**Kick-off memo: spinning wheel for home use**

We need a foot-driven spinning wheel, with storage for its spare bobbins. Dealers want one for people who spin their own yarn at home, evening after evening, and who also ply it, so it must run equally well in both directions. We plan 2,000 a year.

What buyers ask for:

- Twist: 7.5 turns or fewer per treadle stroke at the slow end, 15 or more at the fast end, with a step between. Changing needs no tools.
- Yarn up to 2.5 mm thick.
- Yarn enters 600 to 800 mm above the floor, for a spinner on an ordinary chair.
- Four bobbins, one working and three stored, each with room for 220 cm³ of yarn. Changing one needs no tools.
- One foot drives it at 60 to 90 strokes a minute with no more than 50 N. A foot left resting on the treadle can press with 150 N.
- The treadle stays at least 10 mm above the floor, to clear a rug.
- The wheel stands within 950 x 450 mm of floor and 950 mm of height. The bobbin store may stand apart.
- No more than 9 kg, everything included.
- Heated living rooms, 30 to 70% humidity.

Factory cost should stay under €180.

The maker is a joinery and wood-turning works that buys in its metal and moulded parts. Its lathes swing 300 mm at most. The tooling budget covers only simple moulds that open in two halves.

No product standard applies, and nothing has to fit an existing machine.

# The design

**Where the wheel goes**

I start with the fastest twist. The smallest pulley groove must leave wood around a steel spindle with a yarn passage through it, which puts the cord at about 32 mm diameter. Fifteen turns then need the cord to run on the drive wheel at a diameter of at least 15 × 31.8 = 477 mm.

A 485 mm wheel could stand under the spindle and save floor. With the same rim section, though, it has about 40% less inertia than a 560 mm one (R⁴ − r⁴), and the rim has to carry the crank through the half turn when the foot does no work. The brief allows 950 mm of length, so I put a 560 mm wheel beside the spindle. With the axle at 570 mm, the rim's lowest point is 290 mm up and the foot works beneath it.

The beech rim is 22 mm thick and 74 mm deep. It weighs about 1.7 kg, so its inertia is ½ × 1.7 × (0.28² + 0.206²) = 0.10 kg·m². At 75 turns a minute it stores 3.1 J. A 40 N push over 38 mm of foot travel gives 1.5 J, so the rim holds two strokes' work.

A solid disc instead of eight spokes would add about 1.7 kg and bring the total to 9.6 kg, over the limit. Spokes it is.

**A wheel that can't be trued**

The lathes swing 300 mm, so the rim stays as it leaves the gluing jig. I make it from four routed segments with 20 mm tongues, and give it a groove 8 mm wide for a 2 mm cord. The cord then has 3 mm of room each side for wobble.

**Twist and winding**

One band could drive both spindle and bobbin, but then the winding pull changes with every pulley step. I drive only the spindle and its flyer, and hold the bobbin back with a nylon line, a spring and a tapered peg. The spinner sets twist and pull separately.

The pulley has three grooves, 85.6, 44.4 and 31.8 mm at the cord's middle. The cord runs at 278 mm radius on the rim, which gives 6.5, 12.5 and 17.5 turns. On the smallest groove the cord wraps only about 112°. With friction of 0.25, a flat groove holds a tension ratio of 1.6; a 40° V raises that to about 4. The rim has 248° of wrap and holds 3 with a flat groove.

Moving the cord from the largest groove to the smallest needs about 32 mm more centre distance. A sliding head would need guides. I tilt the head on two butt hinges instead, with an M6 stud 43 mm from the hinge line. One turn moves the spindle about 4 mm, and the stud gives about 40 mm outward. With 15 N in each strand, the pull toward the axle is about 25 N, and the stud carries 25 × 169 / 43 = 98 N. The thread locks itself.

**Spindle and bobbin change**

The nose is turned free-cutting steel with a 9.5 mm orifice and an 8 mm side exit. A ground 6.35 mm stainless shank is pressed into it. The flyer is 18 mm beech ply, because a U cut from solid wood has short grain in either its arms or its bridge.

The bearings are moulded nylon. The front one is a hook open at the top, with a 12.7 mm mouth for a 13 mm journal, so the spindle snaps out by hand. The band pulls the journal into the hook at every tilt. I estimate the snap at 12 N in moist nylon and 29 N in dry.

**From foot to axle**

The treadle pivots on two 6 mm pins, and its arm ends 262 mm from their line. A 38 mm crank gives a 76 mm stroke and swings the treadle 17°. A foot of 150 N at the toe, 190 mm out, puts 150 × 190 / 262 = 109 N in the connecting rod (the footman) and 4.1 Nm on the crank. The treadle arm sees its highest stress at the outer board screw: 109 N × 178 mm over about 1,240 mm³ is 16 MPa, modest against the 100 MPa or so at which beech breaks in bending.

Treadle and crank swing about different axes. A ball joint would do, but costs more and knocks when worn. I use an 8 mm polyurethane rod that bends over 23 mm of free length.

The crank is one bent 12 mm steel bar. A built-up crank has joints that can work loose under reversing torque, and costs more. The bar's weakest section is the 4 mm cross hole for the hub pin, at about 68 MPa in bending against a yield of 235. The spring pin is tight in both axle and hub, so there is no backlash between spinning and plying. Two 6901 ball bearings keep the treadling light.

**Frame**

Three feet stand firm on any floor. Two supports lean together at 12° and carry the axle. A cross rail joins them below the rim, and two side rails run to a splayed third leg and carry the head. The separate rack has a base, two posts and three wire rods.

**Making it**

Beech suits the works and the price. Boards are routed and jig-drilled with the grain along their length. Spokes, maidens (the two posts that carry the spindle), knobs and the handle come off an automatic lathe. Hubs, pulley and bobbin ends are turned from face-grain discs. Bushes, bearings and foot covers are shaped for two-part moulds. Ball bearings, hinges, hooks, pins, screws and cord are bought. Wood gets lacquer, with glue faces left bare.

**Assembly**

The wheel is glued up on its jig. On the bench, the near support and the wheel go on to the crank, and the hub pin is pressed with the hub in a V-block, so no ball bearing takes that force. This group slides into the far support and on to the cross rail's dowels while their glue is wet, and the axle lines the frame up. The third leg then traps the treadle, and the side rails are bolted. Footman, link and head follow. The maidens are glued with the spindle in place, which aligns its bearings.

**Check against the brief**

- Twist: met, 6.5, 12.5 and 17.5, changed by hand. The outer two grooves run about 1° askew.
- Both directions: met by layout; the hub pin drives both ways. The brake line grips harder one way, so its peg is reset for plying.
- Yarn 2.5 mm: met. The narrowest place on its path is a flyer hook, at 3.3 mm. The threading hook's crook is only 2 mm wide inside, so thick yarn is drawn in by a thinner leader.
- Yarn height: met, 677 to 703 mm over the head's tilt.
- Bobbins: met, four of 255 cm³ filled to the smaller rim.
- Bobbin change: no tools. The snap force is to be tested in dry and moist rooms.
- Treadling under 50 N: to be tested; I expect 40 N.
- Resting foot: the crank and treadle arm hold by the sums above. The link isn't shown: 109 N over the 26 mm² left at its bolt holes is 4.2 MPa, and its creep under that pull has to be worked out before release. So does the strength of the treadle rail's ends, where only 2 mm of wood surrounds each pin.
- Evening after evening: not shown. The link flexes at every stroke and the spindle turns in nylon at up to 17.5 × 90 = 1,575 a minute, so both need an endurance run.
- Floor clearance: met, 13 mm at the treadle rail's lower edge at the top of the stroke.
- Space: met, 843 x 388 mm and 850 mm high.
- Mass: met, 7.9 kg with the rack.
- Humidity: to be tested on the glued rim.
- Cost: not costed. The bent crank, hinged head, moulded bearings and beech serve it, but the whole has to be priced at 2,000 a year against the €180.
- Machine and mould limits: met; the widest turned piece is the pulley, at 98 mm.

Some weak spots stay open. Mould draft opens the bobbin bush's play from 0.25 mm to 0.40 mm at its flange; a bore moulded undersize and then reamed would cure it. The adjusting bar and treadle arm have no locating feature, so they are lined up at assembly, and each needs a jig. The adjusting bar's two screws also hold the head against the band's pull, so their grip in the rails has to be calculated.

design.py (build123d, millimetres) builds the pieces and their assembly, and ends with product, the parts list, where each made piece names the folder of its shop programs. Its other words: bodies: what moves as one, the first standing still; joins: how the copies of a body hold; joints: a tree, each at 0 in the pose drawn; loops: pins that close a linkage; couples: gears, screws, belts and cables; followers: pushed along until they touch; cables: drawn only; order: each copy with the way it comes from, and how far; show: about six seconds of the product at work; comes_out: pulls right out; in_place: wound, tied or threaded where it sits; carries: the load of its use; yearly: how many are made in a year; spec: the ratings, loads, sizes and flows of such a product. Part 1 of 2:

FILE: design.py
"""Saxony spinning wheel: single treadle, single drive with a bobbin brake, and a rack for three bobbins.

The crank side (-y) is the rear; the spinner sits in front. Outlines are rows of (x, y, corner radius),
turned profiles rows of (radius, height, corner radius).
"""
from math import acos, atan2, cos, degrees, radians, sin, tan

from build123d import *


SMALL_EDGE_R, EDGE_R, LARGE_EDGE_R, COVE_R = 2, 3, 4, 1
GLUE_GAP, DRY_GAP, RUNNING, WOOD_PLAY = 0.1, 0.2, 0.3, 0.5  # play on the diameter
TIGHT, KNURL_TIGHT, STEEL_TIGHT = 0.08, 0.04, 0.03  # interference: plastic, a peg or a pin in wood, a knurled seat in wood, steel in steel
DRAFT, MOULD_R = tan(radians(0.55)), 0.7
STANDING, HANGING = (Align.CENTER, Align.CENTER, Align.MIN), (Align.CENTER, Align.CENTER, Align.MAX)

# Fasteners, as diameter and length
WOOD_SCREWS = {"Arm": (4, 45), "Board": (4, 30), "Hinge": (3, 20), "Maiden": (5, 40), "Bearing": (3, 30), "Post": (5, 50)}
BASE_SCREW, RAIL_BOLT, LEG_BOLT, CROSS_DOWEL, RAIL_DOWEL, EYE_SCREW, HOOK_SCREW = (4.2, 38), (6, 70), (6, 40), (8, 35), (6, 30), (3, 10), (2, 8)
FOOTMAN_BOLT, ARM_BOLT = (3, 20), (3, 30)
DOWEL_IN, WASHER_T, BASE_WASHER_T, LINK_WASHER_T = 15, 1.6, 1, 0.5

# Drive wheel
AXLE_Z, WHEEL_TURN, SPOKES, SEGMENTS = 570, 4, 8, 4
RIM_R, RIM_IN_R, RIM_T = 280, 206, 22
TONGUE_T, TONGUE_L, RIM_GROOVE = 8, 20, 3
HUB_R, HUB_T, BOSS_R, BOSS_T, SEAT_D, SEAT_END = 44, 14, 32, 35, 9.525, 23
TENON_R = 4.7
SPOKE = [(TENON_R, 24, 0), (TENON_R, 44, COVE_R), (6.5, 46, 1.5), (7, 52, 2), (5, 55, COVE_R), (6.3, 58, 3), (11, 112, 26),
         (7.2, 121, COVE_R), (11, 126, 5), (5.6, 140, 9), (13, 153, 11), (6, 162, COVE_R), (12, 171, 21), (TENON_R, 206, 20), (TENON_R, 226, 0)]
AXLE_D, THROW, BEND_R, AXLE_END, WEB_Y, CRANK_END = 12, 38, 14, 50, 74, 111  # bright h9 bar, a push fit in its bearings
BEARING_D, BEARING_W, BEARING_Y, HUB_FLOAT = 24, 6, 37, 1  # ball bearing 6901
BEARING_SEAT = [(BEARING_D + GLUE_GAP, BEARING_W), (18, BEARING_W + 1), (AXLE_D + 1, 25)]  # diameter and depth of each step
HUB_PIN_D, HUB_PIN_L, HUB_PIN_Y, PIN_TURN = 4, 60, 24, 22.5  # spring pin ISO 8752, 4.4 to 4.6 when free
CLIP_D, CLIP_T = 9, 1.1  # E-clips DIN 6799 9 on the crank pin
HUB = [(AXLE_D / 2 + 0.05, 0, 0), (HUB_R, 0, 0), (HUB_R, HUB_T, 5), (BOSS_R, HUB_T, 2), (BOSS_R, BOSS_T, 4), (8.5, BOSS_T, 0),
       (7.5, BEARING_Y - HUB_FLOAT, 0), (AXLE_D / 2 + 0.05, BEARING_Y - HUB_FLOAT, 0)]

# Frame
LEAN, SUPPORT_Y, SUPPORT_T, SOLE = 12, 46, 22, 2
FOOT_X, FOOT_W, COVER_H, COVER_WALL, COVER_STRETCH, RIB_PITCH = 15, 30, 23, 2, 0.8, 5
SUPPORT = [(-32, 37, 19), (81, -289, 740), (0, -558, 8), (0, -600, 4), (FOOT_W, -600, 4), (FOOT_W, -560, 8), (80, -390, 780),
           (83, -240, 400), (52, -88, 400), (15, 37, 19)]
CROSS_X, CROSS_T, CROSS_Z, CROSS_H = 61, 18, 218, 100
RAIL_X, RAIL_Y, RAIL_Z, RAIL_RISE, RAIL_CLOSE = 65, 74, 422, 9, 5.5
RAIL_L, RAIL_H, RAIL_T, REED_Z, REED_DEPTH = 418, 55, 18, 17, 1.5
LEG_X, LEG_SPLAY, LEG_T, LEG_HEAD, LEG_FOOT, LEG_NECK, LEG_BOLT_Z = 552, 11.5, 22, 32, 12, 450, 499
NUT_D, NUT_L, BOLT_HOLE, BOLT_GRIP, SPOT_D = 10, 12, 6.5, 33, 13  # M6 bolts in barrel nuts
RAIL_NUT_X, RAIL_DOWEL_Z, LEG_NUT_Y = 28, 16, 18

# Treadle and footman
PIVOT_Z, PIVOT_X, PIVOT_Y, PIVOT_TURN, TREADLE_TILT = 27, 30, 158.5, 17, 2
TREADLE_FROM, TREADLE_TO, TREADLE_W, TREADLE_T, POINT_L, POINT_W = 7, 524, 28, 20, 20, 10
PIVOT_D, PIVOT_L, PIVOT_IN, PIVOT_FLOAT = 6, 50, 30, 1.5
ARM_END, ARM_TURN, ARM_W, ARM_NOSE, ARM_NOSE_R = (17, -262), 33, 24, 13, 9
BOARD_X, BOARD_T = 205, 13
BOARD_SCREW_GAP, BOARD_SCREW_YS = 70, (-165, -120)
BOARD = [(0, -197, 500), (66, -194, 18), (76, -90, 900), (75, 13, 16), (0, 16, 500), (-75, 13, 16), (-76, -90, 900), (-66, -194, 18)]
FOOTMAN_Y, FOOTMAN_W, FOOTMAN_T, FOOTMAN_UP, FOOTMAN_DOWN = 97, 23, 14, 24, 467
BUSH_D, BUSH_LAND, BUSH_FLANGE_D, BUSH_FLANGE_T = 15, 5, 19, 2
LINK_D, LINK_IN, LINK_BOLT_UP = 8, 22, 11  # polyurethane, 95 Shore A; both ends sit fast in their sockets

# Spinning head
BASE_FROM, BASE_W, BASE_T, BASE_REAR, BASE_FRONT = 362, 56, 18, -53, 74
BASE_SCREW_X, SLOT_W, SLOT_L = 377, 4.763, 10
HINGE_R, HINGE_L, HINGE_GAP, LEAF_W, LEAF_T, LEAF_HOLE_Y, LEAF_HOLE_Z = 2.5, 50, 2, 20, 1.5, 17, 13
HINGE_YS = (-15, 40)
HEAD_OPEN, BAR_W, BAR_T, BAR_REAR, BAR_FRONT, BAR_EDGE_R = 14.5, 64, 24, -198, 85, 8
MAIDEN_X, MAIDEN_YS, MAIDEN_TENON_D, MAIDEN_TENON_L, BARREL_R = -30, (-172, 42), 16, 15, 17
MAIDEN = [(MAIDEN_TENON_D / 2 - GLUE_GAP, 0.5 - MAIDEN_TENON_L, 0), (MAIDEN_TENON_D / 2 - GLUE_GAP, 0, 0), (14.5, 0, 0), (14.5, 5, 3), (8.5, 13, 3),
          (18.5, 21, 6.5), (12.5, 28.5, COVE_R), (15, 33, 8), (9, 88, 50), (12, 102, 3), (16.5, 106, 2), (13.5, 110, COVE_R), (BARREL_R, 113, 3),
          (BARREL_R, 144, 3), (13, 147.5, COVE_R), (17, 151.5, 2), (9, 160, 12), (9.5, 182, 6), (3, 186, 0)]
SPINDLE_OFF, SPINDLE_UP, STEM_D, STEM_L, PLATE_T, WEB_T, RING_R, END_FLOAT = 40, 128, 12, 22, 6, 2.6, 10.3, 0.5
JAW_R, JAW_UP, SNAP, LEAD_IN = 14, 7, 0.3, tan(radians(30))  # the front bearing's jaws, and the slope that leads the spindle in
ADJUSTER_X, ADJUSTER_Y, STUD_D, STUD_L, STUD_IN, INSERT_D, INSERT_L, PAD_T = -43, 8, 6, 60, 11, 10, 20, 1
INSERT_PILOT = 8  # the insert's core, so that its whole thread bites
STUD_TIP_R = 0.4 * STUD_D
KNOB = [(5, 0, 0), (14, 4.5, 8), (14, 19, 11), (3, 25, 0)]
PEG_Y, PEG_D, PEG_IN, PEG_SPARE, PEG_TAPER, LINE_HOLE = 58, 8, 20, 6, 1 / 25, 11  # peg and seat have the same taper
PEG = [*[((PEG_D + TIGHT + PEG_TAPER * z) / 2, z, r) for z, r in ((-PEG_IN, 0), (14, 20))], (5.5, 28, 12), (13.5, 45, 8), (9, 55, 3), (3, 56, 0)]
EYE_Y, EYE_R, EYE_UP, EYE_WIRE = -128, 3.5, 5, 1.8
SPRING_D, SPRING_L = 6, 30

# Threading hook, kept in a hole in the front rail
THREADER_X, THREADER_HOLE, WIRE_D, WIRE_IN, WIRE_L, CROOK_R, CROOK_TAIL = 173, 8, 1.2, 10, 90, 1.6, 4
HANDLE = [(3.7, -8, 0), (3.7, 0, COVE_R), (6.5, 2, 1.5), (4, 10, 10), (7.5, 28, 10), (3, 36, 0)]

# Flyer and bobbins; heights run along the spindle, from the whorl's largest groove toward the spinner
# Whorl and bobbin ends, like the hubs, are turned from face-grain discs
BAND_D, WHORL_R, WHORL_T = 2, 49, 5.5
ROOT_W, VEE, VEE_DEPTH = 0.9, radians(40), 4  # the band wedges between the flanks, clear of the root
RATIOS, STEP_PITCH = (6.5, 12.5, 17.5), 8  # the middle groove lies in the wheel's plane
NOSE_D, COLLAR_D, JOURNAL_D, ORIFICE_D, NOSE_END, EXIT_D, EXIT_Y, FLYER_SEAT_D = 15, 18, 13, 9.5, 52, 8, -14.5, 10
WINDOW_Y, BRIDGE_Y, FLYER_T, FLYER_TURN = -24, -39, 18, 12
THRUST_Y = BRIDGE_Y - 2  # the steel nose stands out of the flyer, for the bobbin to run against
SHANK_D, TIP_D, TIP_LAND, TIP_END = 6.35, 5, 3, -175.5
SPIGOT_L, VENT_D = 15, 4  # the ground shank is pressed at its full diameter on to the floor of a reamed, vented socket in the nose
FLYER_HALF = [(15, WINDOW_Y, 7), (15, 8, 5), (34, 8, 5), (68, -64, 130), (71, -136, 6), (57, -136, 6), (54, -78, 60), (38, BRIDGE_Y, 8)]
HOOKS, HOOK_PITCH, HOOK_LAST, HOOK_X, HOOK_SWEEP = 12, 6.5, -130, 63.5, 520
BOBBIN_L, BOBBIN_BUSH_D, BOBBIN_BUSH_L, FLANGE_D, FLANGE_T, BOBBIN_PLAY, BOBBIN_FLOAT = 112, 10, 7, 14, 1, 0.25, 1
RIBS, RIB_R, RIB_UP = 6, 0.5, 0.15  # crush ribs on a bush, which bite into the core
CORE_D, CORE_TENON_D, END_T, END_RIM, LARGE_R, SMALL_R, END_GROOVE, END_MOUTH = 20, 16, 11, 9.5, 39, 32, 3, 5.5

# Bobbin rack
RACK_AT, RACK_TURN, RACK_L, RACK_W, RACK_T, RACK_CORNER = (624, -140), -65, 205, 125, 20, 16
POST_GAP, POST_W, POST_T, POST_TOP, POST_IN = 114, 22, 18, 292, 5
ROD_D, ROD_L, ROD_KINK, ROD_R, ROD_TAIL, ROD_ZS = 4, 161, 25, 10, 18, (80, 174, 268)

# Where the pieces stand; side is -1 at the rear and 1 in front
SIDES = (-1, 1)
WHEEL = Pos(0, 0, AXLE_Z) * Rot(X=90) * Rot(Z=-WHEEL_TURN)
CRANK = WHEEL * Rot(Z=-PIN_TURN)
SUPPORTS = {s: Pos(0, s * SUPPORT_Y, AXLE_Z) * Rot(X=90 + s * LEAN) for s in SIDES}
BED = Pos(RAIL_X, 0, RAIL_Z) * Rot(Y=-RAIL_RISE)
RAILS = {s: BED * Pos(0, s * RAIL_Y) * Rot(Z=-s * RAIL_CLOSE) for s in SIDES}
LEG = Pos(LEG_X, 0, 0) * Rot(Y=-LEG_SPLAY) * Rot(Z=90) * Rot(X=90)
CROSS = Pos(CROSS_X, 0, CROSS_Z) * Rot(Z=90) * Rot(X=90)
TREADLE = Pos(PIVOT_X, PIVOT_Y, PIVOT_Z) * Rot(Z=-PIVOT_TURN) * Rot(X=-TREADLE_TILT)
ARM = Pos(*ARM_END) * Rot(Z=ARM_TURN)
CRANK_PIN, LINK_END = (CRANK * Pos(0, -THROW, FOOTMAN_Y)).position, (TREADLE * ARM).position
FOOTMAN = Pos(CRANK_PIN) * Rot(X=90) * Rot(Z=-degrees(atan2(CRANK_PIN.X - LINK_END.X, CRANK_PIN.Z - LINK_END.Z)))
BASE = BED * Pos(0, 0, RAIL_H / 2)
HINGE = BASE * Pos(BASE_FROM + BASE_W + HINGE_R, -STEP_PITCH, BASE_T + HINGE_GAP)
HEAD = HINGE * Rot(Y=HEAD_OPEN)
BAR_TOP, BAR_MID, BAR_EDGE = HINGE_GAP + BAR_T, HINGE_GAP + BAR_T / 2, -HINGE_R - BAR_W
SPINDLE = HEAD * Pos(MAIDEN_X - SPINDLE_OFF, 0, BAR_TOP + SPINDLE_UP) * Rot(X=-90)
FLYER = SPINDLE * Rot(Z=-90 - FLYER_TURN)
RACK = Pos(*RACK_AT) * Rot(Z=RACK_TURN)


def face_of(rows):
    with BuildSketch() as sketch:
        with BuildLine():
            FilletPolyline(*[row[:2] for row in rows], radius=[row[2] for row in rows], close=True)
        make_face()
    return sketch.face()


def board(outline, thickness, edge=EDGE_R):
    """A flat piece about its middle plane, rounded over on both faces."""
    with BuildPart() as part:
        extrude(outline, thickness / 2, both=True)
        fillet(part.faces().filter_by(Axis.Z).edges(), edge)
    return part.part


def turned(rows):
    with BuildPart() as part:
        revolve(Plane.XZ * face_of(rows), Axis.Z)
    return part.part


def solid(rows):
    """A turned profile closed along its axis."""
    return [(0, rows[0][1], 0), *rows, (0, rows[-1][1], 0)]


def hole(at, start, d, depth, sink=0):
    """A hole down the -z axis of a place, beginning at start, with the diameter of its countersink."""
    return at * Pos(0, 0, -start), d, depth, sink


def inside(place, holes):
    return [(place.inverse() * mouth, *sizes) for mouth, *sizes in holes]


def drill(holes):
    for mouth, d, depth, sink in holes:
        with Locations(mouth):
            CounterSinkHole(d / 2, sink / 2, depth, 90) if sink else Hole(d / 2, depth)


def clearance(screws, size, grip):
    return [hole(at, 0, size[0] + 0.2, grip + 1, 2 * size[0] + 0.2) for at in screws]


def pilots(screws, size, grip=0):
    return [hole(at, grip, round(0.7 * size[0], 1), min(size[1] - grip + 0.5, 7 * size[0])) for at in screws]


def bolt_hole(at, size, grip):
    return hole(at, 0, size[0] + 0.1, grip + 1, 2.3 * size[0])


def dowel_hole(at, size, depth=DOWEL_IN):
    return hole(at, 0, size[0] + GLUE_GAP, depth + 0.5)


def mirrored(half):
    return half + [(-x, y, r) for x, y, r in half[::-1]]


def plane_in(place, plane):
    return Plane(place.inverse() * plane.location)


# ---- Drive wheel
SEGMENT = 360 / SEGMENTS
JOINTS = [Rot(Z=90 + s * SEGMENT / 2) for s in SIDES]
SPOKE_HOLES = [hole(Rot(Z=90 + s * 180 / SPOKES) * Rot(Y=-90), RIM_IN_R, 2 * TENON_R + GLUE_GAP, SPOKE[-1][1] + 1 - RIM_IN_R) for s in SIDES]


def segment_outline():
    with BuildSketch() as sketch:
        Circle(RIM_R)
        Circle(RIM_IN_R, mode=Mode.SUBTRACT)
        split(bisect_by=Plane(JOINTS[0] * Rot(X=-90)).offset(-TONGUE_L))
        split(bisect_by=Plane(JOINTS[1] * Rot(X=90)))
    return sketch.face()


def make_rim_segment():
    with BuildPart() as part:
        extrude(segment_outline(), RIM_T / 2, both=True)
        fillet(part.edges().filter_by(GeomType.CIRCLE), EDGE_R)
        with Locations(JOINTS[0] * Pos(RIM_R, -TONGUE_L / 2)):
            with Locations(*[(0, 0, s * (RIM_T + TONGUE_T - GLUE_GAP) / 2) for s in SIDES]):
                Box(RIM_R, TONGUE_L, RIM_T, mode=Mode.SUBTRACT)
        with Locations(JOINTS[1] * Pos(RIM_R, 0)):
            Box(RIM_R, 2 * (TONGUE_L + GLUE_GAP), TONGUE_T, mode=Mode.SUBTRACT)
        with BuildSketch():
            Circle(RIM_R + 1)
            Circle(RIM_R - RIM_GROOVE, mode=Mode.SUBTRACT)
        extrude(amount=TONGUE_T / 2, both=True, mode=Mode.SUBTRACT)
        drill(SPOKE_HOLES)
    return part.part


def make_spoke():
    return turned(solid(SPOKE))


def make_front_hub():
    with BuildPart() as part:
        add(turned(HUB))
        with PolarLocations(SEAT_END, SPOKES):
            Sphere(SEAT_D / 2, rotation=(0, 90, 0), mode=Mode.SUBTRACT)
            Cylinder(SEAT_D / 2, HUB_R, rotation=(0, 90, 0), align=STANDING, mode=Mode.SUBTRACT)
    return part.part


BOSS_HOLES = [hole(Rot(Z=turn - PIN_TURN) * Pos(0, 0, HUB_PIN_Y) * Rot(Y=90), -BOSS_R, HUB_PIN_D, BOSS_R) for turn in (0, 180)]


def make_rear_hub():  # the pin is tight in the boss, so it drives the wheel and locates the crank both ways
    with BuildPart() as part:
        add(make_front_hub())
        drill(BOSS_HOLES)
    return part.part


HUB_PIN_HOLE = [hole(Pos(0, 0, HUB_PIN_Y) * Rot(Y=90), -AXLE_D / 2, HUB_PIN_D, AXLE_D + 1)]
CLIP_YS = (FOOTMAN_Y - FOOTMAN_T / 2 - 0.35 - CLIP_T, FOOTMAN_Y + FOOTMAN_T / 2 + BUSH_FLANGE_T + 0.3)


def make_crank():
    with BuildPart() as part:
        with BuildLine(Plane.YZ):
            FilletPolyline((0, -AXLE_END), (0, WEB_Y), (-THROW, WEB_Y), (-THROW, CRANK_END), radius=BEND_R)
        with BuildSketch(Plane.XY.offset(-AXLE_END)):
            Circle(AXLE_D / 2)
        sweep()
        chamfer(part.faces().filter_by(Axis.Z).edges(), 0.5)
        with BuildSketch(*[Plane((0, -THROW, y)) for y in CLIP_YS]):
            Circle(AXLE_D)
            Circle(CLIP_D / 2, mode=Mode.SUBTRACT)
        extrude(amount=CLIP_T + 0.05, mode=Mode.SUBTRACT)
        drill(HUB_PIN_HOLE)
    return part.part


# ---- Frame
FLOOR = Plane.XY
AXLE_ENDS = {s: Pos(0, s * BEARING_Y, AXLE_Z) * Rot(X=s * 90) for s in SIDES}
INNER_FACES = {s: Plane(SUPPORTS[s] * Rot(Y=90 - 90 * s) * Pos(0, 0, SUPPORT_T / 2)) for s in SIDES}
SEAT_LOW, SEAT_HIGH = [Vector(row[:2]) for row in SUPPORT[7:9]]  # the straight of a support's edge that a rail butts on
RAIL_SEATS = {s: Plane(SUPPORTS[s] * Plane(SEAT_HIGH, z_dir=(SEAT_HIGH - SEAT_LOW).cross(Vector(0, 0, 1))).location) for s in SIDES}
CROSS_DOWELS = {s: [Pos(face.intersect(Axis((CROSS_X, 0, CROSS_Z + k * CROSS_H / 4), (0, 1, 0)))) * Rot(X=s * 90) for k in SIDES]
                for s, face in INNER_FACES.items()}  # parallel to the axle, so that the frame closes along it
RAIL_BOLTS = {s: RAILS[s] * Pos(-BOLT_GRIP, 0) * Rot(Y=-90) for s in SIDES}
RAIL_DOWELS = {s: Pos(RAIL_SEATS[s].intersect(Axis(RAILS[s] * Pos(0, 0, RAIL_DOWEL_Z) * Rot(Y=90)))) * Rot(*RAILS[s].orientation) * Rot(Y=90) for s in SIDES}
RAIL_NUTS = {s: RAILS[s] * Pos(RAIL_NUT_X, 0) * Rot(X=s * 90) for s in SIDES}
LEG_NUT_AT = {s: (LEG * Pos(s * LEG_NUT_Y, LEG_BOLT_Z)).position for s in SIDES}
OUTER_FACES = {s: Plane(RAILS[s] * Rot(X=-s * 90)).offset(RAIL_T / 2) for s in SIDES}
LEG_BOLTS = {s: Plane(face.intersect(Axis(LEG_NUT_AT[s], face.z_dir)), face.x_dir, face.z_dir).location for s, face in OUTER_FACES.items()}
LEG_NUTS = {s: Plane(LEG_NUT_AT[s], face.z_dir, face.x_dir).location for s, face in OUTER_FACES.items()}
PIVOTS = {1: TREADLE * Pos(TREADLE_FROM + PIVOT_IN, 0) * Rot(Y=90), -1: TREADLE * Pos(TREADLE_TO - PIVOT_IN, 0) * Rot(Y=-90)}
BASE_SCREWS = {s: BASE * Pos(BASE_SCREW_X, s * (RAIL_Y - BASE_SCREW_X * tan(radians(RAIL_CLOSE))), BASE_T + BASE_WASHER_T) for s in SIDES}
THREADER = RAILS[1] * Pos(THREADER_X, 0, RAIL_H / 2)


def pivot_hole(end, gap):
    """A blind hole, whose floor takes the treadle's end thrust."""
    return hole(PIVOTS[end], PIVOT_IN + gap, PIVOT_D + WOOD_PLAY, PIVOT_L - PIVOT_IN - gap + PIVOT_FLOAT)


def support_holes(s):
    return inside(SUPPORTS[s], [*[dowel_hole(at, CROSS_DOWEL) for at in CROSS_DOWELS[s]], hole(RAIL_BOLTS[s], 0, BOLT_HOLE, BOLT_GRIP + 2),
                                dowel_hole(RAIL_DOWELS[s], RAIL_DOWEL)] + ([pivot_hole(1, 3)] if s > 0 else []))


def make_support(s):
    to_own = SUPPORTS[s].inverse()
    with BuildPart() as part:
        add(board(face_of(SUPPORT), SUPPORT_T))
        split(bisect_by=plane_in(SUPPORTS[s], FLOOR.offset(SOLE)))
        with Locations(to_own * AXLE_ENDS[s]):  # flat and bearing seat square to the axle
            Box(120, 120, 30, align=STANDING, mode=Mode.SUBTRACT)
            for d, depth in BEARING_SEAT:
                Hole(d / 2, depth)
        with Locations(to_own * RAIL_BOLTS[s]):
            Cylinder(SPOT_D / 2, 20, align=STANDING, mode=Mode.SUBTRACT)
        drill(support_holes(s))
    return part.part


def make_rear_support():
    return make_support(-1)


def make_front_support():
    return make_support(1)


CROSS_HOLES = inside(CROSS, [dowel_hole(at * Rot(X=180), CROSS_DOWEL, CROSS_DOWEL[1] - DOWEL_IN) for s in SIDES for at in CROSS_DOWELS[s]])


def make_cross_rail():
    with BuildPart() as part:
        with BuildSketch(Plane.YZ):
            RectangleRounded(CROSS_H, CROSS_T, EDGE_R)
        extrude(amount=200, both=True)
        for s in SIDES:
            split(bisect_by=plane_in(CROSS, INNER_FACES[s]))
        drill(CROSS_HOLES)
    return part.part


def rail_holes(s):
    return inside(RAILS[s], [hole(RAIL_NUTS[s], -RAIL_T / 2, NUT_D + DRY_GAP, (RAIL_T + NUT_L) / 2),
                             hole(RAIL_BOLTS[s], BOLT_GRIP, BOLT_HOLE, RAIL_BOLT[1] - BOLT_GRIP + 3),
                             hole(RAIL_DOWELS[s] * Rot(X=180), 0, RAIL_DOWEL[0] + WOOD_PLAY, DOWEL_IN + 1),
                             hole(LEG_BOLTS[s], 0, BOLT_HOLE, RAIL_T), *pilots([BASE_SCREWS[s]], BASE_SCREW, BASE_T + BASE_WASHER_T)]
                  + ([hole(THREADER, 0, THREADER_HOLE, RAIL_H + 1)] if s > 0 else []))

def make_rail(s):
    to_own = RAILS[s].inverse()
    with BuildPart() as part:
        with BuildSketch(Plane.YZ.offset(RAIL_L)):
            RectangleRounded(RAIL_T, RAIL_H, EDGE_R)
            with Locations(*[(s * RAIL_T / 2, k * REED_Z) for k in SIDES]):
                RegularPolygon(REED_DEPTH, 4, mode=Mode.SUBTRACT)
        extrude(amount=-RAIL_L - 20)
        split(bisect_by=plane_in(RAILS[s], RAIL_SEATS[s]))
        with Locations(to_own * LEG * Pos(0, LEG_BOLT_Z)):  # housing for the leg
            Box(2 * LEG_HEAD, 2 * RAIL_H, LEG_T + WOOD_PLAY, mode=Mode.SUBTRACT)
        drill(rail_holes(s))
    return part.part


def make_rear_rail():
    return make_rail(-1)


def make_front_rail():
    return make_rail(1)


LEG_TOP = Plane(BASE).offset(-0.5)
LEG_HALF = [(LEG_FOOT, -20, 4), (LEG_HEAD, LEG_NECK, 200), (LEG_HEAD, LEG_BOLT_Z + 45, 4)]
LEG_HOLES = inside(LEG, [*[hole(LEG_NUTS[s], -LEG_T / 2, NUT_D + DRY_GAP, (LEG_T + NUT_L) / 2) for s in SIDES],
                         *[hole(LEG_BOLTS[s], 13, BOLT_HOLE, LEG_BOLT[1] - 13) for s in SIDES], pivot_hole(-1, 4)])


def make_leg():
    with BuildPart() as part:
        add(board(face_of(mirrored(LEG_HALF)), LEG_T, SMALL_EDGE_R))
        split(bisect_by=plane_in(LEG, FLOOR))
        split(bisect_by=plane_in(LEG, LEG_TOP), keep=Keep.BOTTOM)
        drill(LEG_HOLES)
    return part.part


COVERS = {s: Pos(FOOT_X, s * (SUPPORT_Y + AXLE_Z * tan(radians(LEAN)))) * Rot(Z=90 + 90 * s) * Rot(X=-LEAN) for s in SIDES}
COVER_SOLE = Plane(Rot(X=LEAN))


def cover_room():
    with BuildPart() as part:
        with BuildSketch():
            RectangleRounded(FOOT_W - COVER_STRETCH, SUPPORT_T - COVER_STRETCH, EDGE_R)
        extrude(amount=2 * COVER_H, both=True)
        split(bisect_by=COVER_SOLE.offset(SOLE))
    return part.part


def make_foot_cover():
    with BuildPart() as part:
        with BuildSketch():
            RectangleRounded(FOOT_W + 2 * COVER_WALL, SUPPORT_T + 2 * COVER_WALL, EDGE_R + COVER_WALL)
            with GridLocations(RIB_PITCH, SUPPORT_T + 2 * COVER_WALL, 6, 2):
                Circle(1.5)
            with GridLocations(FOOT_W + 2 * COVER_WALL, RIB_PITCH, 2, 4):
                Circle(1.5)
        extrude(amount=2 * COVER_H, both=True)
        split(bisect_by=COVER_SOLE)
        split(bisect_by=COVER_SOLE.offset(COVER_H), keep=Keep.BOTTOM)
        add(cover_room(), mode=Mode.SUBTRACT)
    return part.part


# ---- Treadle and footman
def on_arm(y):
    return ARM_END[0] + (y - ARM_END[1]) / tan(radians(ARM_TURN))


ARM_SEAT = Plane.XZ.offset(TREADLE_W / 2)
ARM_SCREW = Pos(on_arm(-TREADLE_W / 2) - 12, TREADLE_W / 2) * Rot(X=-90)
BOARD_SCREWS = [Pos(x, y, -TREADLE_T / 2) * Rot(X=180) for x, y in [(BOARD_X + s * BOARD_SCREW_GAP / 2, 0) for s in SIDES] + [(on_arm(y), y) for y in BOARD_SCREW_YS]]
LINK_BOLTS = [FOOTMAN * Pos(0, LINK_BOLT_UP - FOOTMAN_DOWN, FOOTMAN_T / 2), TREADLE * ARM * Pos(0, -ARM_W / 2) * Rot(X=90)]
LINK_GRIPS = (FOOTMAN_T, ARM_W)
LINK_WASHERS = [at * Pos(0, 0, -grip) * Rot(X=180) for at, grip in zip(LINK_BOLTS, LINK_GRIPS)]
LINK = FOOTMAN * Pos(0, LINK_IN - FOOTMAN_DOWN) * Rot(X=-90)
LINK_L = round((LINK.position - LINK_END).length + TREADLE_T / 2)
TREADLE_RAIL_HOLES = (inside(TREADLE, [hole(PIVOTS[s] * Rot(X=180), -PIVOT_IN, PIVOT_D + GLUE_GAP, PIVOT_IN) for s in SIDES])
                      + clearance([ARM_SCREW], WOOD_SCREWS["Arm"], TREADLE_W) + clearance(BOARD_SCREWS[:2], WOOD_SCREWS["Board"], TREADLE_T))
ARM_HOLES = inside(ARM, [*pilots([ARM_SCREW], WOOD_SCREWS["Arm"], TREADLE_W), *clearance(BOARD_SCREWS[2:], WOOD_SCREWS["Board"], TREADLE_T),
                         hole(ARM, -TREADLE_T / 2, LINK_D + DRY_GAP, TREADLE_T + 1),
                         bolt_hole(TREADLE.inverse() * LINK_BOLTS[1], ARM_BOLT, ARM_W)])
FOOTMAN_HOLES = inside(FOOTMAN, [hole(FOOTMAN, -FOOTMAN_T / 2, BUSH_D, FOOTMAN_T + 1), hole(LINK * Rot(X=180), -LINK_IN, LINK_D + DRY_GAP, LINK_IN),
                                 bolt_hole(LINK_BOLTS[0], FOOTMAN_BOLT, FOOTMAN_T)])
LINK_HOLES = inside(LINK, [hole(at, t / 2 - LINK_D / 2, ARM_BOLT[0] + 0.1, LINK_D + 1) for at, t in zip(LINK_BOLTS, LINK_GRIPS)])


def pointed(width):
    """The treadle rail's outline, with both ends tapered to its pins."""
    ends = [(TREADLE_FROM, POINT_W / 2), (TREADLE_FROM + POINT_L, width / 2), (TREADLE_TO - POINT_L, width / 2), (TREADLE_TO, POINT_W / 2)]
    return face_of([(x, y, 0) for x, y in ends] + [(x, -y, 0) for x, y in ends[::-1]])


def make_treadle_rail():
    with BuildPart() as part:
        with BuildSketch(Plane.YZ):
            RectangleRounded(TREADLE_W, TREADLE_T, SMALL_EDGE_R)
        extrude(amount=TREADLE_TO + 1)
        extrude(pointed(TREADLE_W), TREADLE_T, both=True, mode=Mode.INTERSECT)
        extrude(Plane.XZ * pointed(TREADLE_T), TREADLE_W, both=True, mode=Mode.INTERSECT)
        drill(TREADLE_RAIL_HOLES)
    return part.part


def make_treadle_arm():
    with BuildPart() as part:
        with BuildSketch(Plane.YZ.offset(-ARM_NOSE)):
            RectangleRounded(ARM_W, TREADLE_T, SMALL_EDGE_R)
        extrude(amount=TREADLE_TO)
        split(bisect_by=plane_in(ARM, ARM_SEAT))
        with BuildSketch():
            with Locations((-ARM_NOSE, 0)):
                RectangleRounded(2 * TREADLE_TO, ARM_W, ARM_NOSE_R, align=(Align.MIN, Align.CENTER))
        extrude(amount=TREADLE_T, both=True, mode=Mode.INTERSECT)
        drill(ARM_HOLES)
    return part.part


BOARD_AT = Pos(BOARD_X, 0, (TREADLE_T + BOARD_T) / 2)
BOARD_HOLES = inside(BOARD_AT, pilots(BOARD_SCREWS, WOOD_SCREWS["Board"], TREADLE_T))


def make_foot_board():
    with BuildPart() as part:
        add(board(face_of(BOARD), BOARD_T, LARGE_EDGE_R))
        drill(BOARD_HOLES)
    return part.part


FOOTMAN_HALF = [(FOOTMAN_W / 2, -FOOTMAN_DOWN, 6), (FOOTMAN_W / 2, FOOTMAN_UP, 4)]


def make_footman():
    with BuildPart() as part:
        add(board(face_of(mirrored(FOOTMAN_HALF)), FOOTMAN_T))
        drill(FOOTMAN_HOLES)
    return part.part


# The bore is waisted, so that the footman can rock as the treadle swings
BUSH_END = FOOTMAN_T / 2 + BUSH_FLANGE_T
BUSH_BORE = [(AXLE_D / 2 + 0.4, -FOOTMAN_T / 2, 0), *[((AXLE_D + RUNNING) / 2, s * BUSH_LAND / 2, 0) for s in SIDES], (AXLE_D / 2 + 0.45, BUSH_END, 0)]
BUSH_SEAT = [(BUSH_D / 2 - 0.3, -FOOTMAN_T / 2, 0), ((BUSH_D + TIGHT) / 2, 1 - FOOTMAN_T / 2, 0), ((BUSH_D + TIGHT) / 2, FOOTMAN_T / 2, 0),
             (BUSH_FLANGE_D / 2, FOOTMAN_T / 2, 0), (BUSH_FLANGE_D / 2, BUSH_END, 0)]


def make_footman_bush():
    return turned(BUSH_SEAT + BUSH_BORE[::-1])


def make_link():
    with BuildPart() as part:
        Cylinder(LINK_D / 2, LINK_L, align=HANGING)
        drill(LINK_HOLES)
    return part.part


# ---- Spinning head
LEAVES = {s: [(HEAD if s > 0 else HINGE) * Pos(0, y) for y in HINGE_YS] for s in SIDES}
LEAF_SCREWS = {s: [Pos(LEAF_T - HINGE_R, k * LEAF_HOLE_Y, s * LEAF_HOLE_Z) * Rot(Y=90) for k in SIDES] for s in SIDES}
HINGE_SCREWS = {s: [leaf * at for leaf in LEAVES[s] for at in LEAF_SCREWS[s]] for s in SIDES}
MAIDENS = [HEAD * Pos(MAIDEN_X, y, BAR_TOP) for y in MAIDEN_YS]
MAIDEN_SCREWS = [at * Pos(0, 0, -BAR_T) * Rot(X=180) for at in MAIDENS]
BEARING_SCREWS = [at * Pos(0, BARREL_R, SPINDLE_UP) * Rot(X=-90) for at in MAIDENS]  # across each bearing's stem
INSERT = HEAD * Pos(ADJUSTER_X, ADJUSTER_Y, HINGE_GAP) * Rot(X=180)
STUD_TIP = Plane(BASE).offset(BASE_T + PAD_T).intersect(Axis((INSERT * Pos(STUD_TIP_R, 0)).position, Plane(HEAD).z_dir))
STUD = INSERT * Pos(0, 0, (INSERT.inverse() * Pos(STUD_TIP)).position.Z - STUD_L) * Rot(X=180)
PAD = Plane(STUD_TIP, z_dir=Plane(BASE).z_dir).location * Pos(0, 0, -PAD_T)
PEG_AT = HEAD * Pos(BAR_EDGE, PEG_Y, BAR_MID) * Rot(Y=-90)
BOBBIN_Y = THRUST_Y - BOBBIN_FLOAT - BOBBIN_L
BOBBIN, BRAKE_Y = SPINDLE * Pos(0, 0, BOBBIN_Y), BOBBIN_Y + FLANGE_T + END_RIM / 2
EYES = [HEAD * Pos(BAR_EDGE, EYE_Y, BAR_MID) * Rot(Y=-90) * Rot(Z=90), HEAD * Pos(-HINGE_R, BRAKE_Y, BAR_MID) * Rot(Y=90) * Rot(Z=90)]
BASE_AT, BAR_AT = BASE * Pos(BASE_FROM + BASE_W / 2, 0, BASE_T / 2), HEAD * Pos(-HINGE_R - BAR_W / 2, 0, BAR_MID)
BASE_HALF = [(BASE_W / 2, BASE_REAR, 4), (BASE_W / 2, BASE_FRONT, 4)]
BAR_HALF = [(BAR_W / 2, BAR_REAR, 28), (BAR_W / 2, BAR_FRONT, 24)]
BASE_SLOTS = [(BASE_SCREW_X - BASE_FROM - BASE_W / 2, at.position.Y) for at in BASE_SCREWS.values()]
BASE_HOLES = inside(BASE_AT, [*pilots(HINGE_SCREWS[-1], WOOD_SCREWS["Hinge"], LEAF_T), hole(PAD, 0, 1, 8)])
BAR_HOLES = inside(BAR_AT, [*[hole(at, 0, MAIDEN_TENON_D, MAIDEN_TENON_L) for at in MAIDENS], hole(INSERT, 0, INSERT_PILOT, BAR_T + 1),
                            *clearance(MAIDEN_SCREWS, WOOD_SCREWS["Maiden"], BAR_T - MAIDEN_TENON_L),
                            *pilots(HINGE_SCREWS[1], WOOD_SCREWS["Hinge"], LEAF_T), *pilots(EYES, EYE_SCREW)])
MAIDEN_HOLES = inside(MAIDENS[0], [*pilots(MAIDEN_SCREWS[:1], WOOD_SCREWS["Maiden"], BAR_T - MAIDEN_TENON_L + 0.5),
                                   hole(MAIDENS[0] * Pos(-BARREL_R, 0, SPINDLE_UP) * Rot(Y=-90), 0, STEM_D, STEM_L + 1),
                                   *clearance(BEARING_SCREWS[:1], WOOD_SCREWS["Bearing"], BARREL_R - 1),
                                   *pilots(BEARING_SCREWS[:1], WOOD_SCREWS["Bearing"], BARREL_R)])
PEG_SEAT = [((PEG_D - PEG_TAPER * depth) / 2, -depth, 0) for depth in (0, PEG_IN + PEG_SPARE)]
PEG_HOLES = [hole(Pos(0, 0, LINE_HOLE) * Rot(X=90), -PEG_D / 2 - 0.5, 1.5, PEG_D + 2)]


def make_adjusting_bar():
    with BuildPart() as part:
        add(board(face_of(mirrored(BASE_HALF)), BASE_T, SMALL_EDGE_R))
        with BuildSketch():  # the head is lined up with the rim once, along these slots
            with Locations(*BASE_SLOTS):
                SlotCenterToCenter(SLOT_L, SLOT_W, rotation=90)
        extrude(amount=BASE_T, both=True, mode=Mode.SUBTRACT)
        drill(BASE_HOLES)
    return part.part


def make_maiden_bar():
    with BuildPart() as part:
        add(board(face_of(mirrored(BAR_HALF)), BAR_T, BAR_EDGE_R))
        add(BAR_AT.inverse() * PEG_AT * turned(solid(PEG_SEAT)), mode=Mode.SUBTRACT)
        drill(BAR_HOLES)
    return part.part


def make_maiden():
    with BuildPart() as part:
        add(turned(solid(MAIDEN)))
        drill(MAIDEN_HOLES)
    return part.part


STEM_R = (STEM_D + TIGHT) / 2
STEM = [(STEM_R, 0, 0), (STEM_R, STEM_L - 1.5, 0), (STEM_R - 0.5, STEM_L, 0)]


def bearing_plate(ring_r, hub_r, pockets=()):
    """The ring, arm and stem of a flyer bearing, about the spindle. The stem is pressed into its maiden, and a screw crosses it."""
    with BuildPart() as part:
        with BuildSketch():
            Circle(ring_r)
            Rectangle(SPINDLE_OFF - BARREL_R, STEM_D + 1, align=(Align.MIN, Align.CENTER))
        extrude(amount=PLATE_T / 2, both=True)
        add(Pos(SPINDLE_OFF - BARREL_R, 0) * Rot(Y=90) * turned(solid(STEM)))
        with BuildSketch() as coring:  # cored to an even wall
            RectangleRounded(SPINDLE_OFF - 3, 6.5, 1.5, align=(Align.MIN, Align.CENTER))
            Circle(hub_r, mode=Mode.SUBTRACT)
            add(pockets)
        for s in SIDES:
            extrude(Pos(0, 0, s * WEB_T / 2) * coring.sketch, PLATE_T, dir=(0, 0, s), taper=1, mode=Mode.SUBTRACT)
        fillet([edge for edge in part.edges().filter_by(Plane.XY) if abs(abs(edge.center().Z) - WEB_T / 2) < 0.01], MOULD_R)
        with Locations((SPINDLE_OFF, 0)):
            Hole(0.4 * WOOD_SCREWS["Bearing"][0])
    return part.part


BOSS_L = BOBBIN_Y - BOBBIN_FLOAT - MAIDEN_YS[0]
TIP_BORE_R, CRADLE_R = (TIP_D + RUNNING) / 2, 4.5
REAR_BOSS = [(8.5, 0, 0), (8.5, PLATE_T / 2, 0), (7.1, PLATE_T / 2, MOULD_R), (6.8, BOSS_L, 0)]  # locates the bobbin along the spindle
REAR_BORE = [(TIP_BORE_R + 0.3, -PLATE_T / 2, 0), (TIP_BORE_R, -TIP_LAND / 2, 0), (TIP_BORE_R, TIP_LAND / 2, 0),
             (CRADLE_R, TIP_LAND / 2 + (CRADLE_R - TIP_BORE_R) / LEAD_IN, 2), (5, BOSS_L, 0)]  # a cone lifts the tip into the land
REAR_CORING = [(TIP_BORE_R + 2, -PLATE_T / 2, 0), (TIP_BORE_R + 2, 0, MOULD_R), (RING_R - 2, 0, MOULD_R), (RING_R - 2, -PLATE_T / 2, 0)]


def make_rear_bearing():
    with BuildPart() as part:
        add(bearing_plate(RING_R, RING_R - 1.3))
        add(turned(solid(REAR_BOSS)))
        add([turned(solid(REAR_BORE)), turned(REAR_CORING)], mode=Mode.SUBTRACT)
        with BuildSketch(Plane.XY.offset(BOSS_L)):  # open on top, so that the spindle lifts out for a bobbin change
            Rectangle(SHANK_D + 1.2, 2 * RING_R, align=(Align.CENTER, Align.MAX))
        extrude(amount=PLATE_T / 2 - BOSS_L, taper=1, mode=Mode.SUBTRACT)
    return part.part


MOUTH_HALF = [((JOURNAL_D - SNAP) / 2, 0, 0), ((JOURNAL_D - SNAP) / 2, 3 - JAW_UP, 0), ((JOURNAL_D - SNAP) / 2 + 3 * LEAD_IN, -JAW_UP, 0)]


def make_front_bearing():  # a deep hook that bears the band's pull, open on top so that the spindle snaps out
    channel = SlotArc(CenterArc((0, 0), (JAW_R + JOURNAL_D / 2) / 2, -18, 216), 3)
    with BuildPart() as part:
        add(bearing_plate(JAW_R, JAW_R, channel))
        split(bisect_by=Plane.ZX.offset(-JAW_UP))
        Hole((JOURNAL_D + RUNNING) / 2)
        extrude(face_of(mirrored(MOUTH_HALF)), PLATE_T, both=True, mode=Mode.SUBTRACT)
    return part.part


def make_knob():
    with BuildPart() as part:
        add(turned(solid(KNOB)))
        Hole((STUD_D + GLUE_GAP) / 2, STUD_IN)
    return part.part


def make_brake_peg():
    with BuildPart() as part:
        add(turned(solid(PEG)))
        drill(PEG_HOLES)
    return part.part


def make_threader_handle():
    with BuildPart() as part:
        add(turned(solid(HANDLE)))
        drill([hole(Rot(X=180), HANDLE[0][1], WIRE_D + GLUE_GAP, WIRE_IN + 1)])
    return part.part


def make_threader_wire():
    with BuildPart() as part:
        with BuildLine(Plane.XZ):
            stem = Line((0, 0), (0, -WIRE_L))
            crook = JernArc(stem @ 1, stem % 1, CROOK_R, 180)
            Line(crook @ 1, crook @ 1 + crook % 1 * CROOK_TAIL)
        with BuildSketch():
            Circle(WIRE_D / 2)
        sweep()
    return part.part


# ---- Flyer and bobbins
BAND_R = RIM_R - RIM_GROOVE + BAND_D / 2
PITCH_RS = [round(BAND_R / ratio, 1) for ratio in RATIOS]  # of the band's middle in each groove
BAND_UP = BAND_D / 2 / sin(VEE / 2) - ROOT_W / 2 / tan(VEE / 2)  # from a groove's root to the band's middle
WHORL_END = 2.5 * STEP_PITCH
JOURNAL_Y = MAIDEN_YS[1] - PLATE_T / 2 - END_FLOAT
ORIFICE_END = EXIT_Y - EXIT_D / 2
FLYER_SEAT_R, WHORL_SEAT_R, PILOT_R = (FLYER_SEAT_D + KNURL_TIGHT) / 2, (NOSE_D + KNURL_TIGHT) / 2, (NOSE_D - DRY_GAP) / 2

# Flyer and whorl are each led on to a knurled seat and pressed up to the collar between them
NOSE_REAR = [(FLYER_SEAT_R - 0.4, THRUST_Y, 0), (FLYER_SEAT_R, BRIDGE_Y, 0), (FLYER_SEAT_R, WINDOW_Y, 0), (COLLAR_D / 2, WINDOW_Y, 0)]
NOSE_FRONT = [(JOURNAL_D / 2, NOSE_END, 0.5), (JOURNAL_D / 2, JOURNAL_Y, 0), (PILOT_R, JOURNAL_Y, 0), (PILOT_R, WHORL_END + 1, 0),
              (WHORL_SEAT_R, WHORL_END, 0), (WHORL_SEAT_R, -WHORL_T, 0), (COLLAR_D / 2, -WHORL_T, 0)]
SOCKET_R, SPIGOT_END = (SHANK_D - STEEL_TIGHT) / 2, THRUST_Y + SPIGOT_L
NOSE_BORE = [(ORIFICE_D / 2 + 0.7, NOSE_END, 0), (ORIFICE_D / 2, NOSE_END - 0.7, 0), (ORIFICE_D / 2, ORIFICE_END, 0),
             (VENT_D / 2, ORIFICE_END - 1.65, 0), (VENT_D / 2, SPIGOT_END, 0), (SOCKET_R - 0.1, SPIGOT_END, 0), (SOCKET_R, SPIGOT_END - 0.5, 0),
             (SOCKET_R, THRUST_Y + 0.3, 0), (SOCKET_R + 0.3, THRUST_Y, 0)]
EXIT_HOLE = [hole(Pos(0, 0, EXIT_Y) * Rot(X=90), -COLLAR_D / 2, EXIT_D, COLLAR_D + 1)]
TIP_Y = MAIDEN_YS[0] + TIP_LAND / 2 + END_FLOAT - RUNNING / 2 / LEAD_IN  # its cone runs against the rear bearing's
SHANK_TIP = [(TIP_D / 2 - 0.5, TIP_END, 0), (TIP_D / 2, TIP_END + 0.5, 0), (TIP_D / 2, TIP_Y, 0), (SHANK_D / 2, TIP_Y + (SHANK_D - TIP_D) / 2 / LEAD_IN, 0)]
SPIGOT = [(SHANK_D / 2 - 0.4, SPIGOT_END, 0), (SHANK_D / 2, SPIGOT_END - 1.2, 0)]
FLYER_FLAT = Rot(X=90)
HOOK_PLACES = [Rot(Y=180 * k) * Pos(HOOK_X - (k * HOOK_PITCH) ** 2 / HOOK_SWEEP, HOOK_LAST + k * HOOK_PITCH, -FLYER_T / 2) * Rot(Y=180)
               for k in range(HOOKS)]  # they open outward, so the yarn pulls against their shanks; in turn on either arm
FLYER_HOLES = [hole(Pos(0, WINDOW_Y) * Rot(X=-90), 0, FLYER_SEAT_D, WINDOW_Y - BRIDGE_Y + 1, FLYER_SEAT_D + 1), *pilots(HOOK_PLACES, HOOK_SCREW)]


def cord_groove(top_r, depth, y, mouth):
    return [(top_r, y - mouth / 2, 0), (top_r - depth, y - ROOT_W / 2, 0), (top_r - depth, y + ROOT_W / 2, 0), (top_r, y + mouth / 2, 0)]


ROOT_RS = [r - BAND_UP for r in PITCH_RS]
LIP_RS = [WHORL_R] + [root + VEE_DEPTH for root in ROOT_RS[1:]]
STEP_ENDS = (-WHORL_T, WHORL_T, WHORL_END - STEP_PITCH, WHORL_END)
WHORL_GROOVES = [cord_groove(lip, lip - root, k * STEP_PITCH, ROOT_W + 2 * (lip - root) * tan(VEE / 2)) for k, (lip, root) in enumerate(zip(LIP_RS, ROOT_RS))]
WHORL_BORE = [(NOSE_D / 2, WHORL_END, 0), (NOSE_D / 2, 0.7 - WHORL_T, 0), (NOSE_D / 2 + 0.4, -WHORL_T, 0)]


def whorl_profile(grooved=True):
    return [row for k, lip in enumerate(LIP_RS) for row in ((lip, STEP_ENDS[k], 0), *WHORL_GROOVES[k] * grooved, (lip, STEP_ENDS[k + 1], 0.6))]


def make_whorl():
    return turned(whorl_profile() + WHORL_BORE)


def make_spindle_nose():
    with BuildPart() as part:
        add(turned(NOSE_REAR + NOSE_FRONT[::-1] + NOSE_BORE))
        drill(EXIT_HOLE)
    return part.part


def make_spindle_shank():
    return turned(solid(SHANK_TIP + SPIGOT[::-1]))


def make_flyer():
    with BuildPart() as part:
        add(board(face_of(mirrored(FLYER_HALF)), FLYER_T, LARGE_EDGE_R))
        split(bisect_by=Plane.XZ.offset(WHORL_T))
        drill(FLYER_HOLES)
    return part.part


CORE_L = BOBBIN_L - 2 * FLANGE_T
CORE_TENON_R, BUSH_BORE_R = (CORE_TENON_D - GLUE_GAP) / 2, (SHANK_D + BOBBIN_PLAY) / 2
CORE = [(BOBBIN_BUSH_D / 2, 0, 0), (CORE_TENON_R, 0, 0), (CORE_TENON_R, END_T, 0), (CORE_D / 2, END_T, 0), (CORE_D / 2, CORE_L - END_T, 0),
        (CORE_TENON_R, CORE_L - END_T, 0), (CORE_TENON_R, CORE_L, 0), (BOBBIN_BUSH_D / 2, CORE_L, 0)]
BUSH_R = (BOBBIN_BUSH_D + TIGHT) / 2
BOBBIN_BUSH = [(BUSH_BORE_R + DRAFT * (BOBBIN_BUSH_L + FLANGE_T), -FLANGE_T, 0), (FLANGE_D / 2, -FLANGE_T, 0), (FLANGE_D / 2, 0, 0), (BUSH_R, 0, 0),
               (BUSH_R, BOBBIN_BUSH_L - 1, 0), (BUSH_R - 0.3, BOBBIN_BUSH_L, 0), (BUSH_BORE_R, BOBBIN_BUSH_L, 0)]


def bobbin_end(r):
    bore = CORE_TENON_D / 2
    return [(bore, 0, 0), (r, 0, 0), *cord_groove(r, END_GROOVE, END_RIM / 2, END_MOUTH), (r, END_RIM, 1), (CORE_D / 2 + 2, END_T, 0), (bore, END_T, 0)]


def make_bobbin_core():
    return turned(CORE)


def make_large_end():
    return turned(bobbin_end(LARGE_R))


def make_small_end():
    return turned(bobbin_end(SMALL_R))


def make_bobbin_bush():
    with BuildPart() as part:
        add(turned(BOBBIN_BUSH))
        with PolarLocations(BUSH_R + RIB_UP - RIB_R, RIBS):
            Cone(RIB_R, RIB_R - 0.1, BOBBIN_BUSH_L - 1.5, align=STANDING)
    return part.part


# ---- Bobbin rack
POSTS = [RACK * Pos(s * (POST_GAP + POST_W) / 2, 0) * Rot(X=90) for s in SIDES]
POST_SCREWS = [RACK * Pos(s * (POST_GAP + POST_W) / 2, 0) * Rot(X=180) for s in SIDES]
RODS = [RACK * Pos(POST_GAP / 2 + POST_W - 0.5, 0, z) * Rot(Y=-90) for z in ROD_ZS]
RACK_BASE_AT = RACK * Pos(0, 0, RACK_T / 2)
RACK_HALF = [(RACK_L / 2, -RACK_W / 2, RACK_CORNER), (RACK_L / 2, RACK_W / 2, RACK_CORNER)]
POST_HALF = [(POST_W / 2, 0, 5), (POST_W / 2, POST_TOP, 6)]
RACK_HOLES = inside(RACK_BASE_AT, clearance(POST_SCREWS, WOOD_SCREWS["Post"], RACK_T - POST_IN))
POST_HOLES = inside(POSTS[1], [*[hole(at * Rot(X=180), -0.5, ROD_D + WOOD_PLAY, POST_W + 1) for at in RODS],
                               *pilots(POST_SCREWS[1:], WOOD_SCREWS["Post"], RACK_T - POST_IN)])


def make_rack_base():
    with BuildPart() as part:
        add(board(face_of(mirrored(RACK_HALF)), RACK_T, LARGE_EDGE_R))
        with BuildSketch(Plane.XY.offset(RACK_T / 2)):
            with GridLocations(POST_GAP + POST_W, 0, 2, 1):
                RectangleRounded(POST_W + DRY_GAP, POST_T + DRY_GAP, LARGE_EDGE_R)
        extrude(amount=-POST_IN, mode=Mode.SUBTRACT)
        drill(RACK_HOLES)
    return part.part


def make_rack_post():
    with BuildPart() as part:
        add(board(face_of(mirrored(POST_HALF)), POST_T, LARGE_EDGE_R))
        split(bisect_by=Plane.ZX.offset(RACK_T - POST_IN))
        drill(POST_HOLES)
    return part.part


def make_rack_rod():
    with BuildPart() as part:
        with BuildLine(Plane.XZ):
            FilletPolyline((0, 0), (0, ROD_L), (-ROD_TAIL * sin(radians(ROD_KINK)), ROD_L + ROD_TAIL * cos(radians(ROD_KINK))), radius=ROD_R)
        with BuildSketch():
            Circle(ROD_D / 2)
        sweep()
        chamfer(part.faces().filter_by(GeomType.PLANE).edges(), 0.5)
    return part.part


# ---- Bought parts
def make_wood_screw(name):
    d, length = WOOD_SCREWS[name]
    with BuildPart() as part:
        add(turned(solid([(0.15, -length, 0), (d / 2, 1.2 * d - length, 0), (d / 2, -d / 2, 0), (d, 0, 0)])))
        with PolarLocations(0, 2, angular_range=180):
            Box(d, d / 5, d / 2, mode=Mode.SUBTRACT)
    return part.part


def make_dome_screw(d, length, head_d=10.5, head_h=3.3):
    with BuildPart() as part:
        add(turned(solid([(0.4 * d, -length, 0), (d / 2, 0.6 - length, 0), (d / 2, 0, 0), (head_d / 2, 0, 0), (head_d / 2, head_h, head_h - 0.5)])))
        with BuildSketch(Plane.XY.offset(head_h)):
            RegularPolygon(d / 3, 6, major_radius=False)
        extrude(amount=-2, mode=Mode.SUBTRACT)
    return part.part


def make_countersunk_bolt(d, length):
    with BuildPart() as part:
        add(turned(solid([(0.4 * d, -length, 0), (d / 2, d / 10 - length, 0), (d / 2, -0.62 * d, 0), (1.12 * d, 0, 0)])))
        with BuildSketch():
            RegularPolygon(d / 3, 6, major_radius=False)
        extrude(amount=-1.3, mode=Mode.SUBTRACT)
    return part.part


def make_lock_nut():
    with BuildPart() as part:
        with BuildSketch():
            RegularPolygon(2.75, 6, major_radius=False)
        extrude(amount=2.4)
        Cylinder(2.6, 4, align=STANDING)
        Hole(1.5)
    return part.part


def make_ring(bore, d, height):
    with BuildPart() as part:
        Cylinder(d / 2, height, align=STANDING)
        Hole(bore / 2)
    return part.part


def make_pin(d, length):
    return turned(solid([(0.4 * d, 0, 0), (d / 2, d / 10, 0), (d / 2, length - d / 10, 0), (0.4 * d, length, 0)]))


def make_spring_pin():
    """As fitted: squeezed in both crank and hub, and bedded a little into the wood."""
    r = (HUB_PIN_D + TIGHT) / 2
    half = [(HUB_PIN_D / 2, AXLE_D / 2, 0), (r, AXLE_D, 0), (r, HUB_PIN_L / 2, 0), (r - 0.8, HUB_PIN_L / 2, 0),
            (r - 0.8, AXLE_D, 0), (HUB_PIN_D / 2 - 0.8, AXLE_D / 2, 0)]
    return turned(half + [(r, -z, 0) for r, z, _ in half[::-1]])


def make_stud():
    return turned(solid([(STUD_TIP_R, -STUD_L, 0), (STUD_D / 2, 0.6 - STUD_L, 0), (STUD_D / 2, 0, 0)]))


def make_barrel_nut():
    with BuildPart() as part:
        Cylinder(NUT_D / 2, NUT_L)
        Cylinder(3, NUT_D, rotation=(0, 90, 0), mode=Mode.SUBTRACT)
        with Locations((0, 0, NUT_L / 2)):
            Box(NUT_D, 1.2, 3, mode=Mode.SUBTRACT)
    return part.part


def make_clip():
    with BuildPart() as part:
        add(make_ring(CLIP_D, 18.5, CLIP_T))
        Box(CLIP_D, CLIP_D - 1.4, 3 * CLIP_T, align=(Align.MIN, Align.CENTER, Align.CENTER), mode=Mode.SUBTRACT)
        with Locations((9.25, 0)):
            Box(1.6, 18.5, 3 * CLIP_T, mode=Mode.SUBTRACT)
    return part.part


def make_hinge_leaf(s):
    """The lower leaf (-1) has the pin and the outer knuckles, the upper (1) the middle knuckle."""
    with BuildPart() as part:
        with Locations((LEAF_T / 2 - HINGE_R, 0, s * LEAF_W / 2)):
            Box(LEAF_T, HINGE_L, LEAF_W)
        Cylinder(HINGE_R, HINGE_L, rotation=(90, 0, 0))
        with Locations(*[(0, y) for y in ((-HINGE_L / 3, HINGE_L / 3) if s > 0 else (0,))]):
            Box(3 * HINGE_R, HINGE_L / 3 + 0.2, 2 * HINGE_R + 1, mode=Mode.SUBTRACT)
        Cylinder(1.25 + 0.03 * (s > 0), HINGE_L, rotation=(90, 0, 0), mode=Mode.SUBTRACT if s > 0 else Mode.ADD)
        drill(clearance(LEAF_SCREWS[s], WOOD_SCREWS["Hinge"], LEAF_T))
    return part.part


def make_drawing_pin():
    return turned(solid([(0.1, -8, 0), (0.55, -6, 0), (0.55, 0, 0), (5.5, 0, 0), (5.5, PAD_T, 0.6)]))


def pointed_shank(d, length):
    return [(0.2, -length, 0), (d / 2, d - length, 0), (d / 2, 0, 0)]
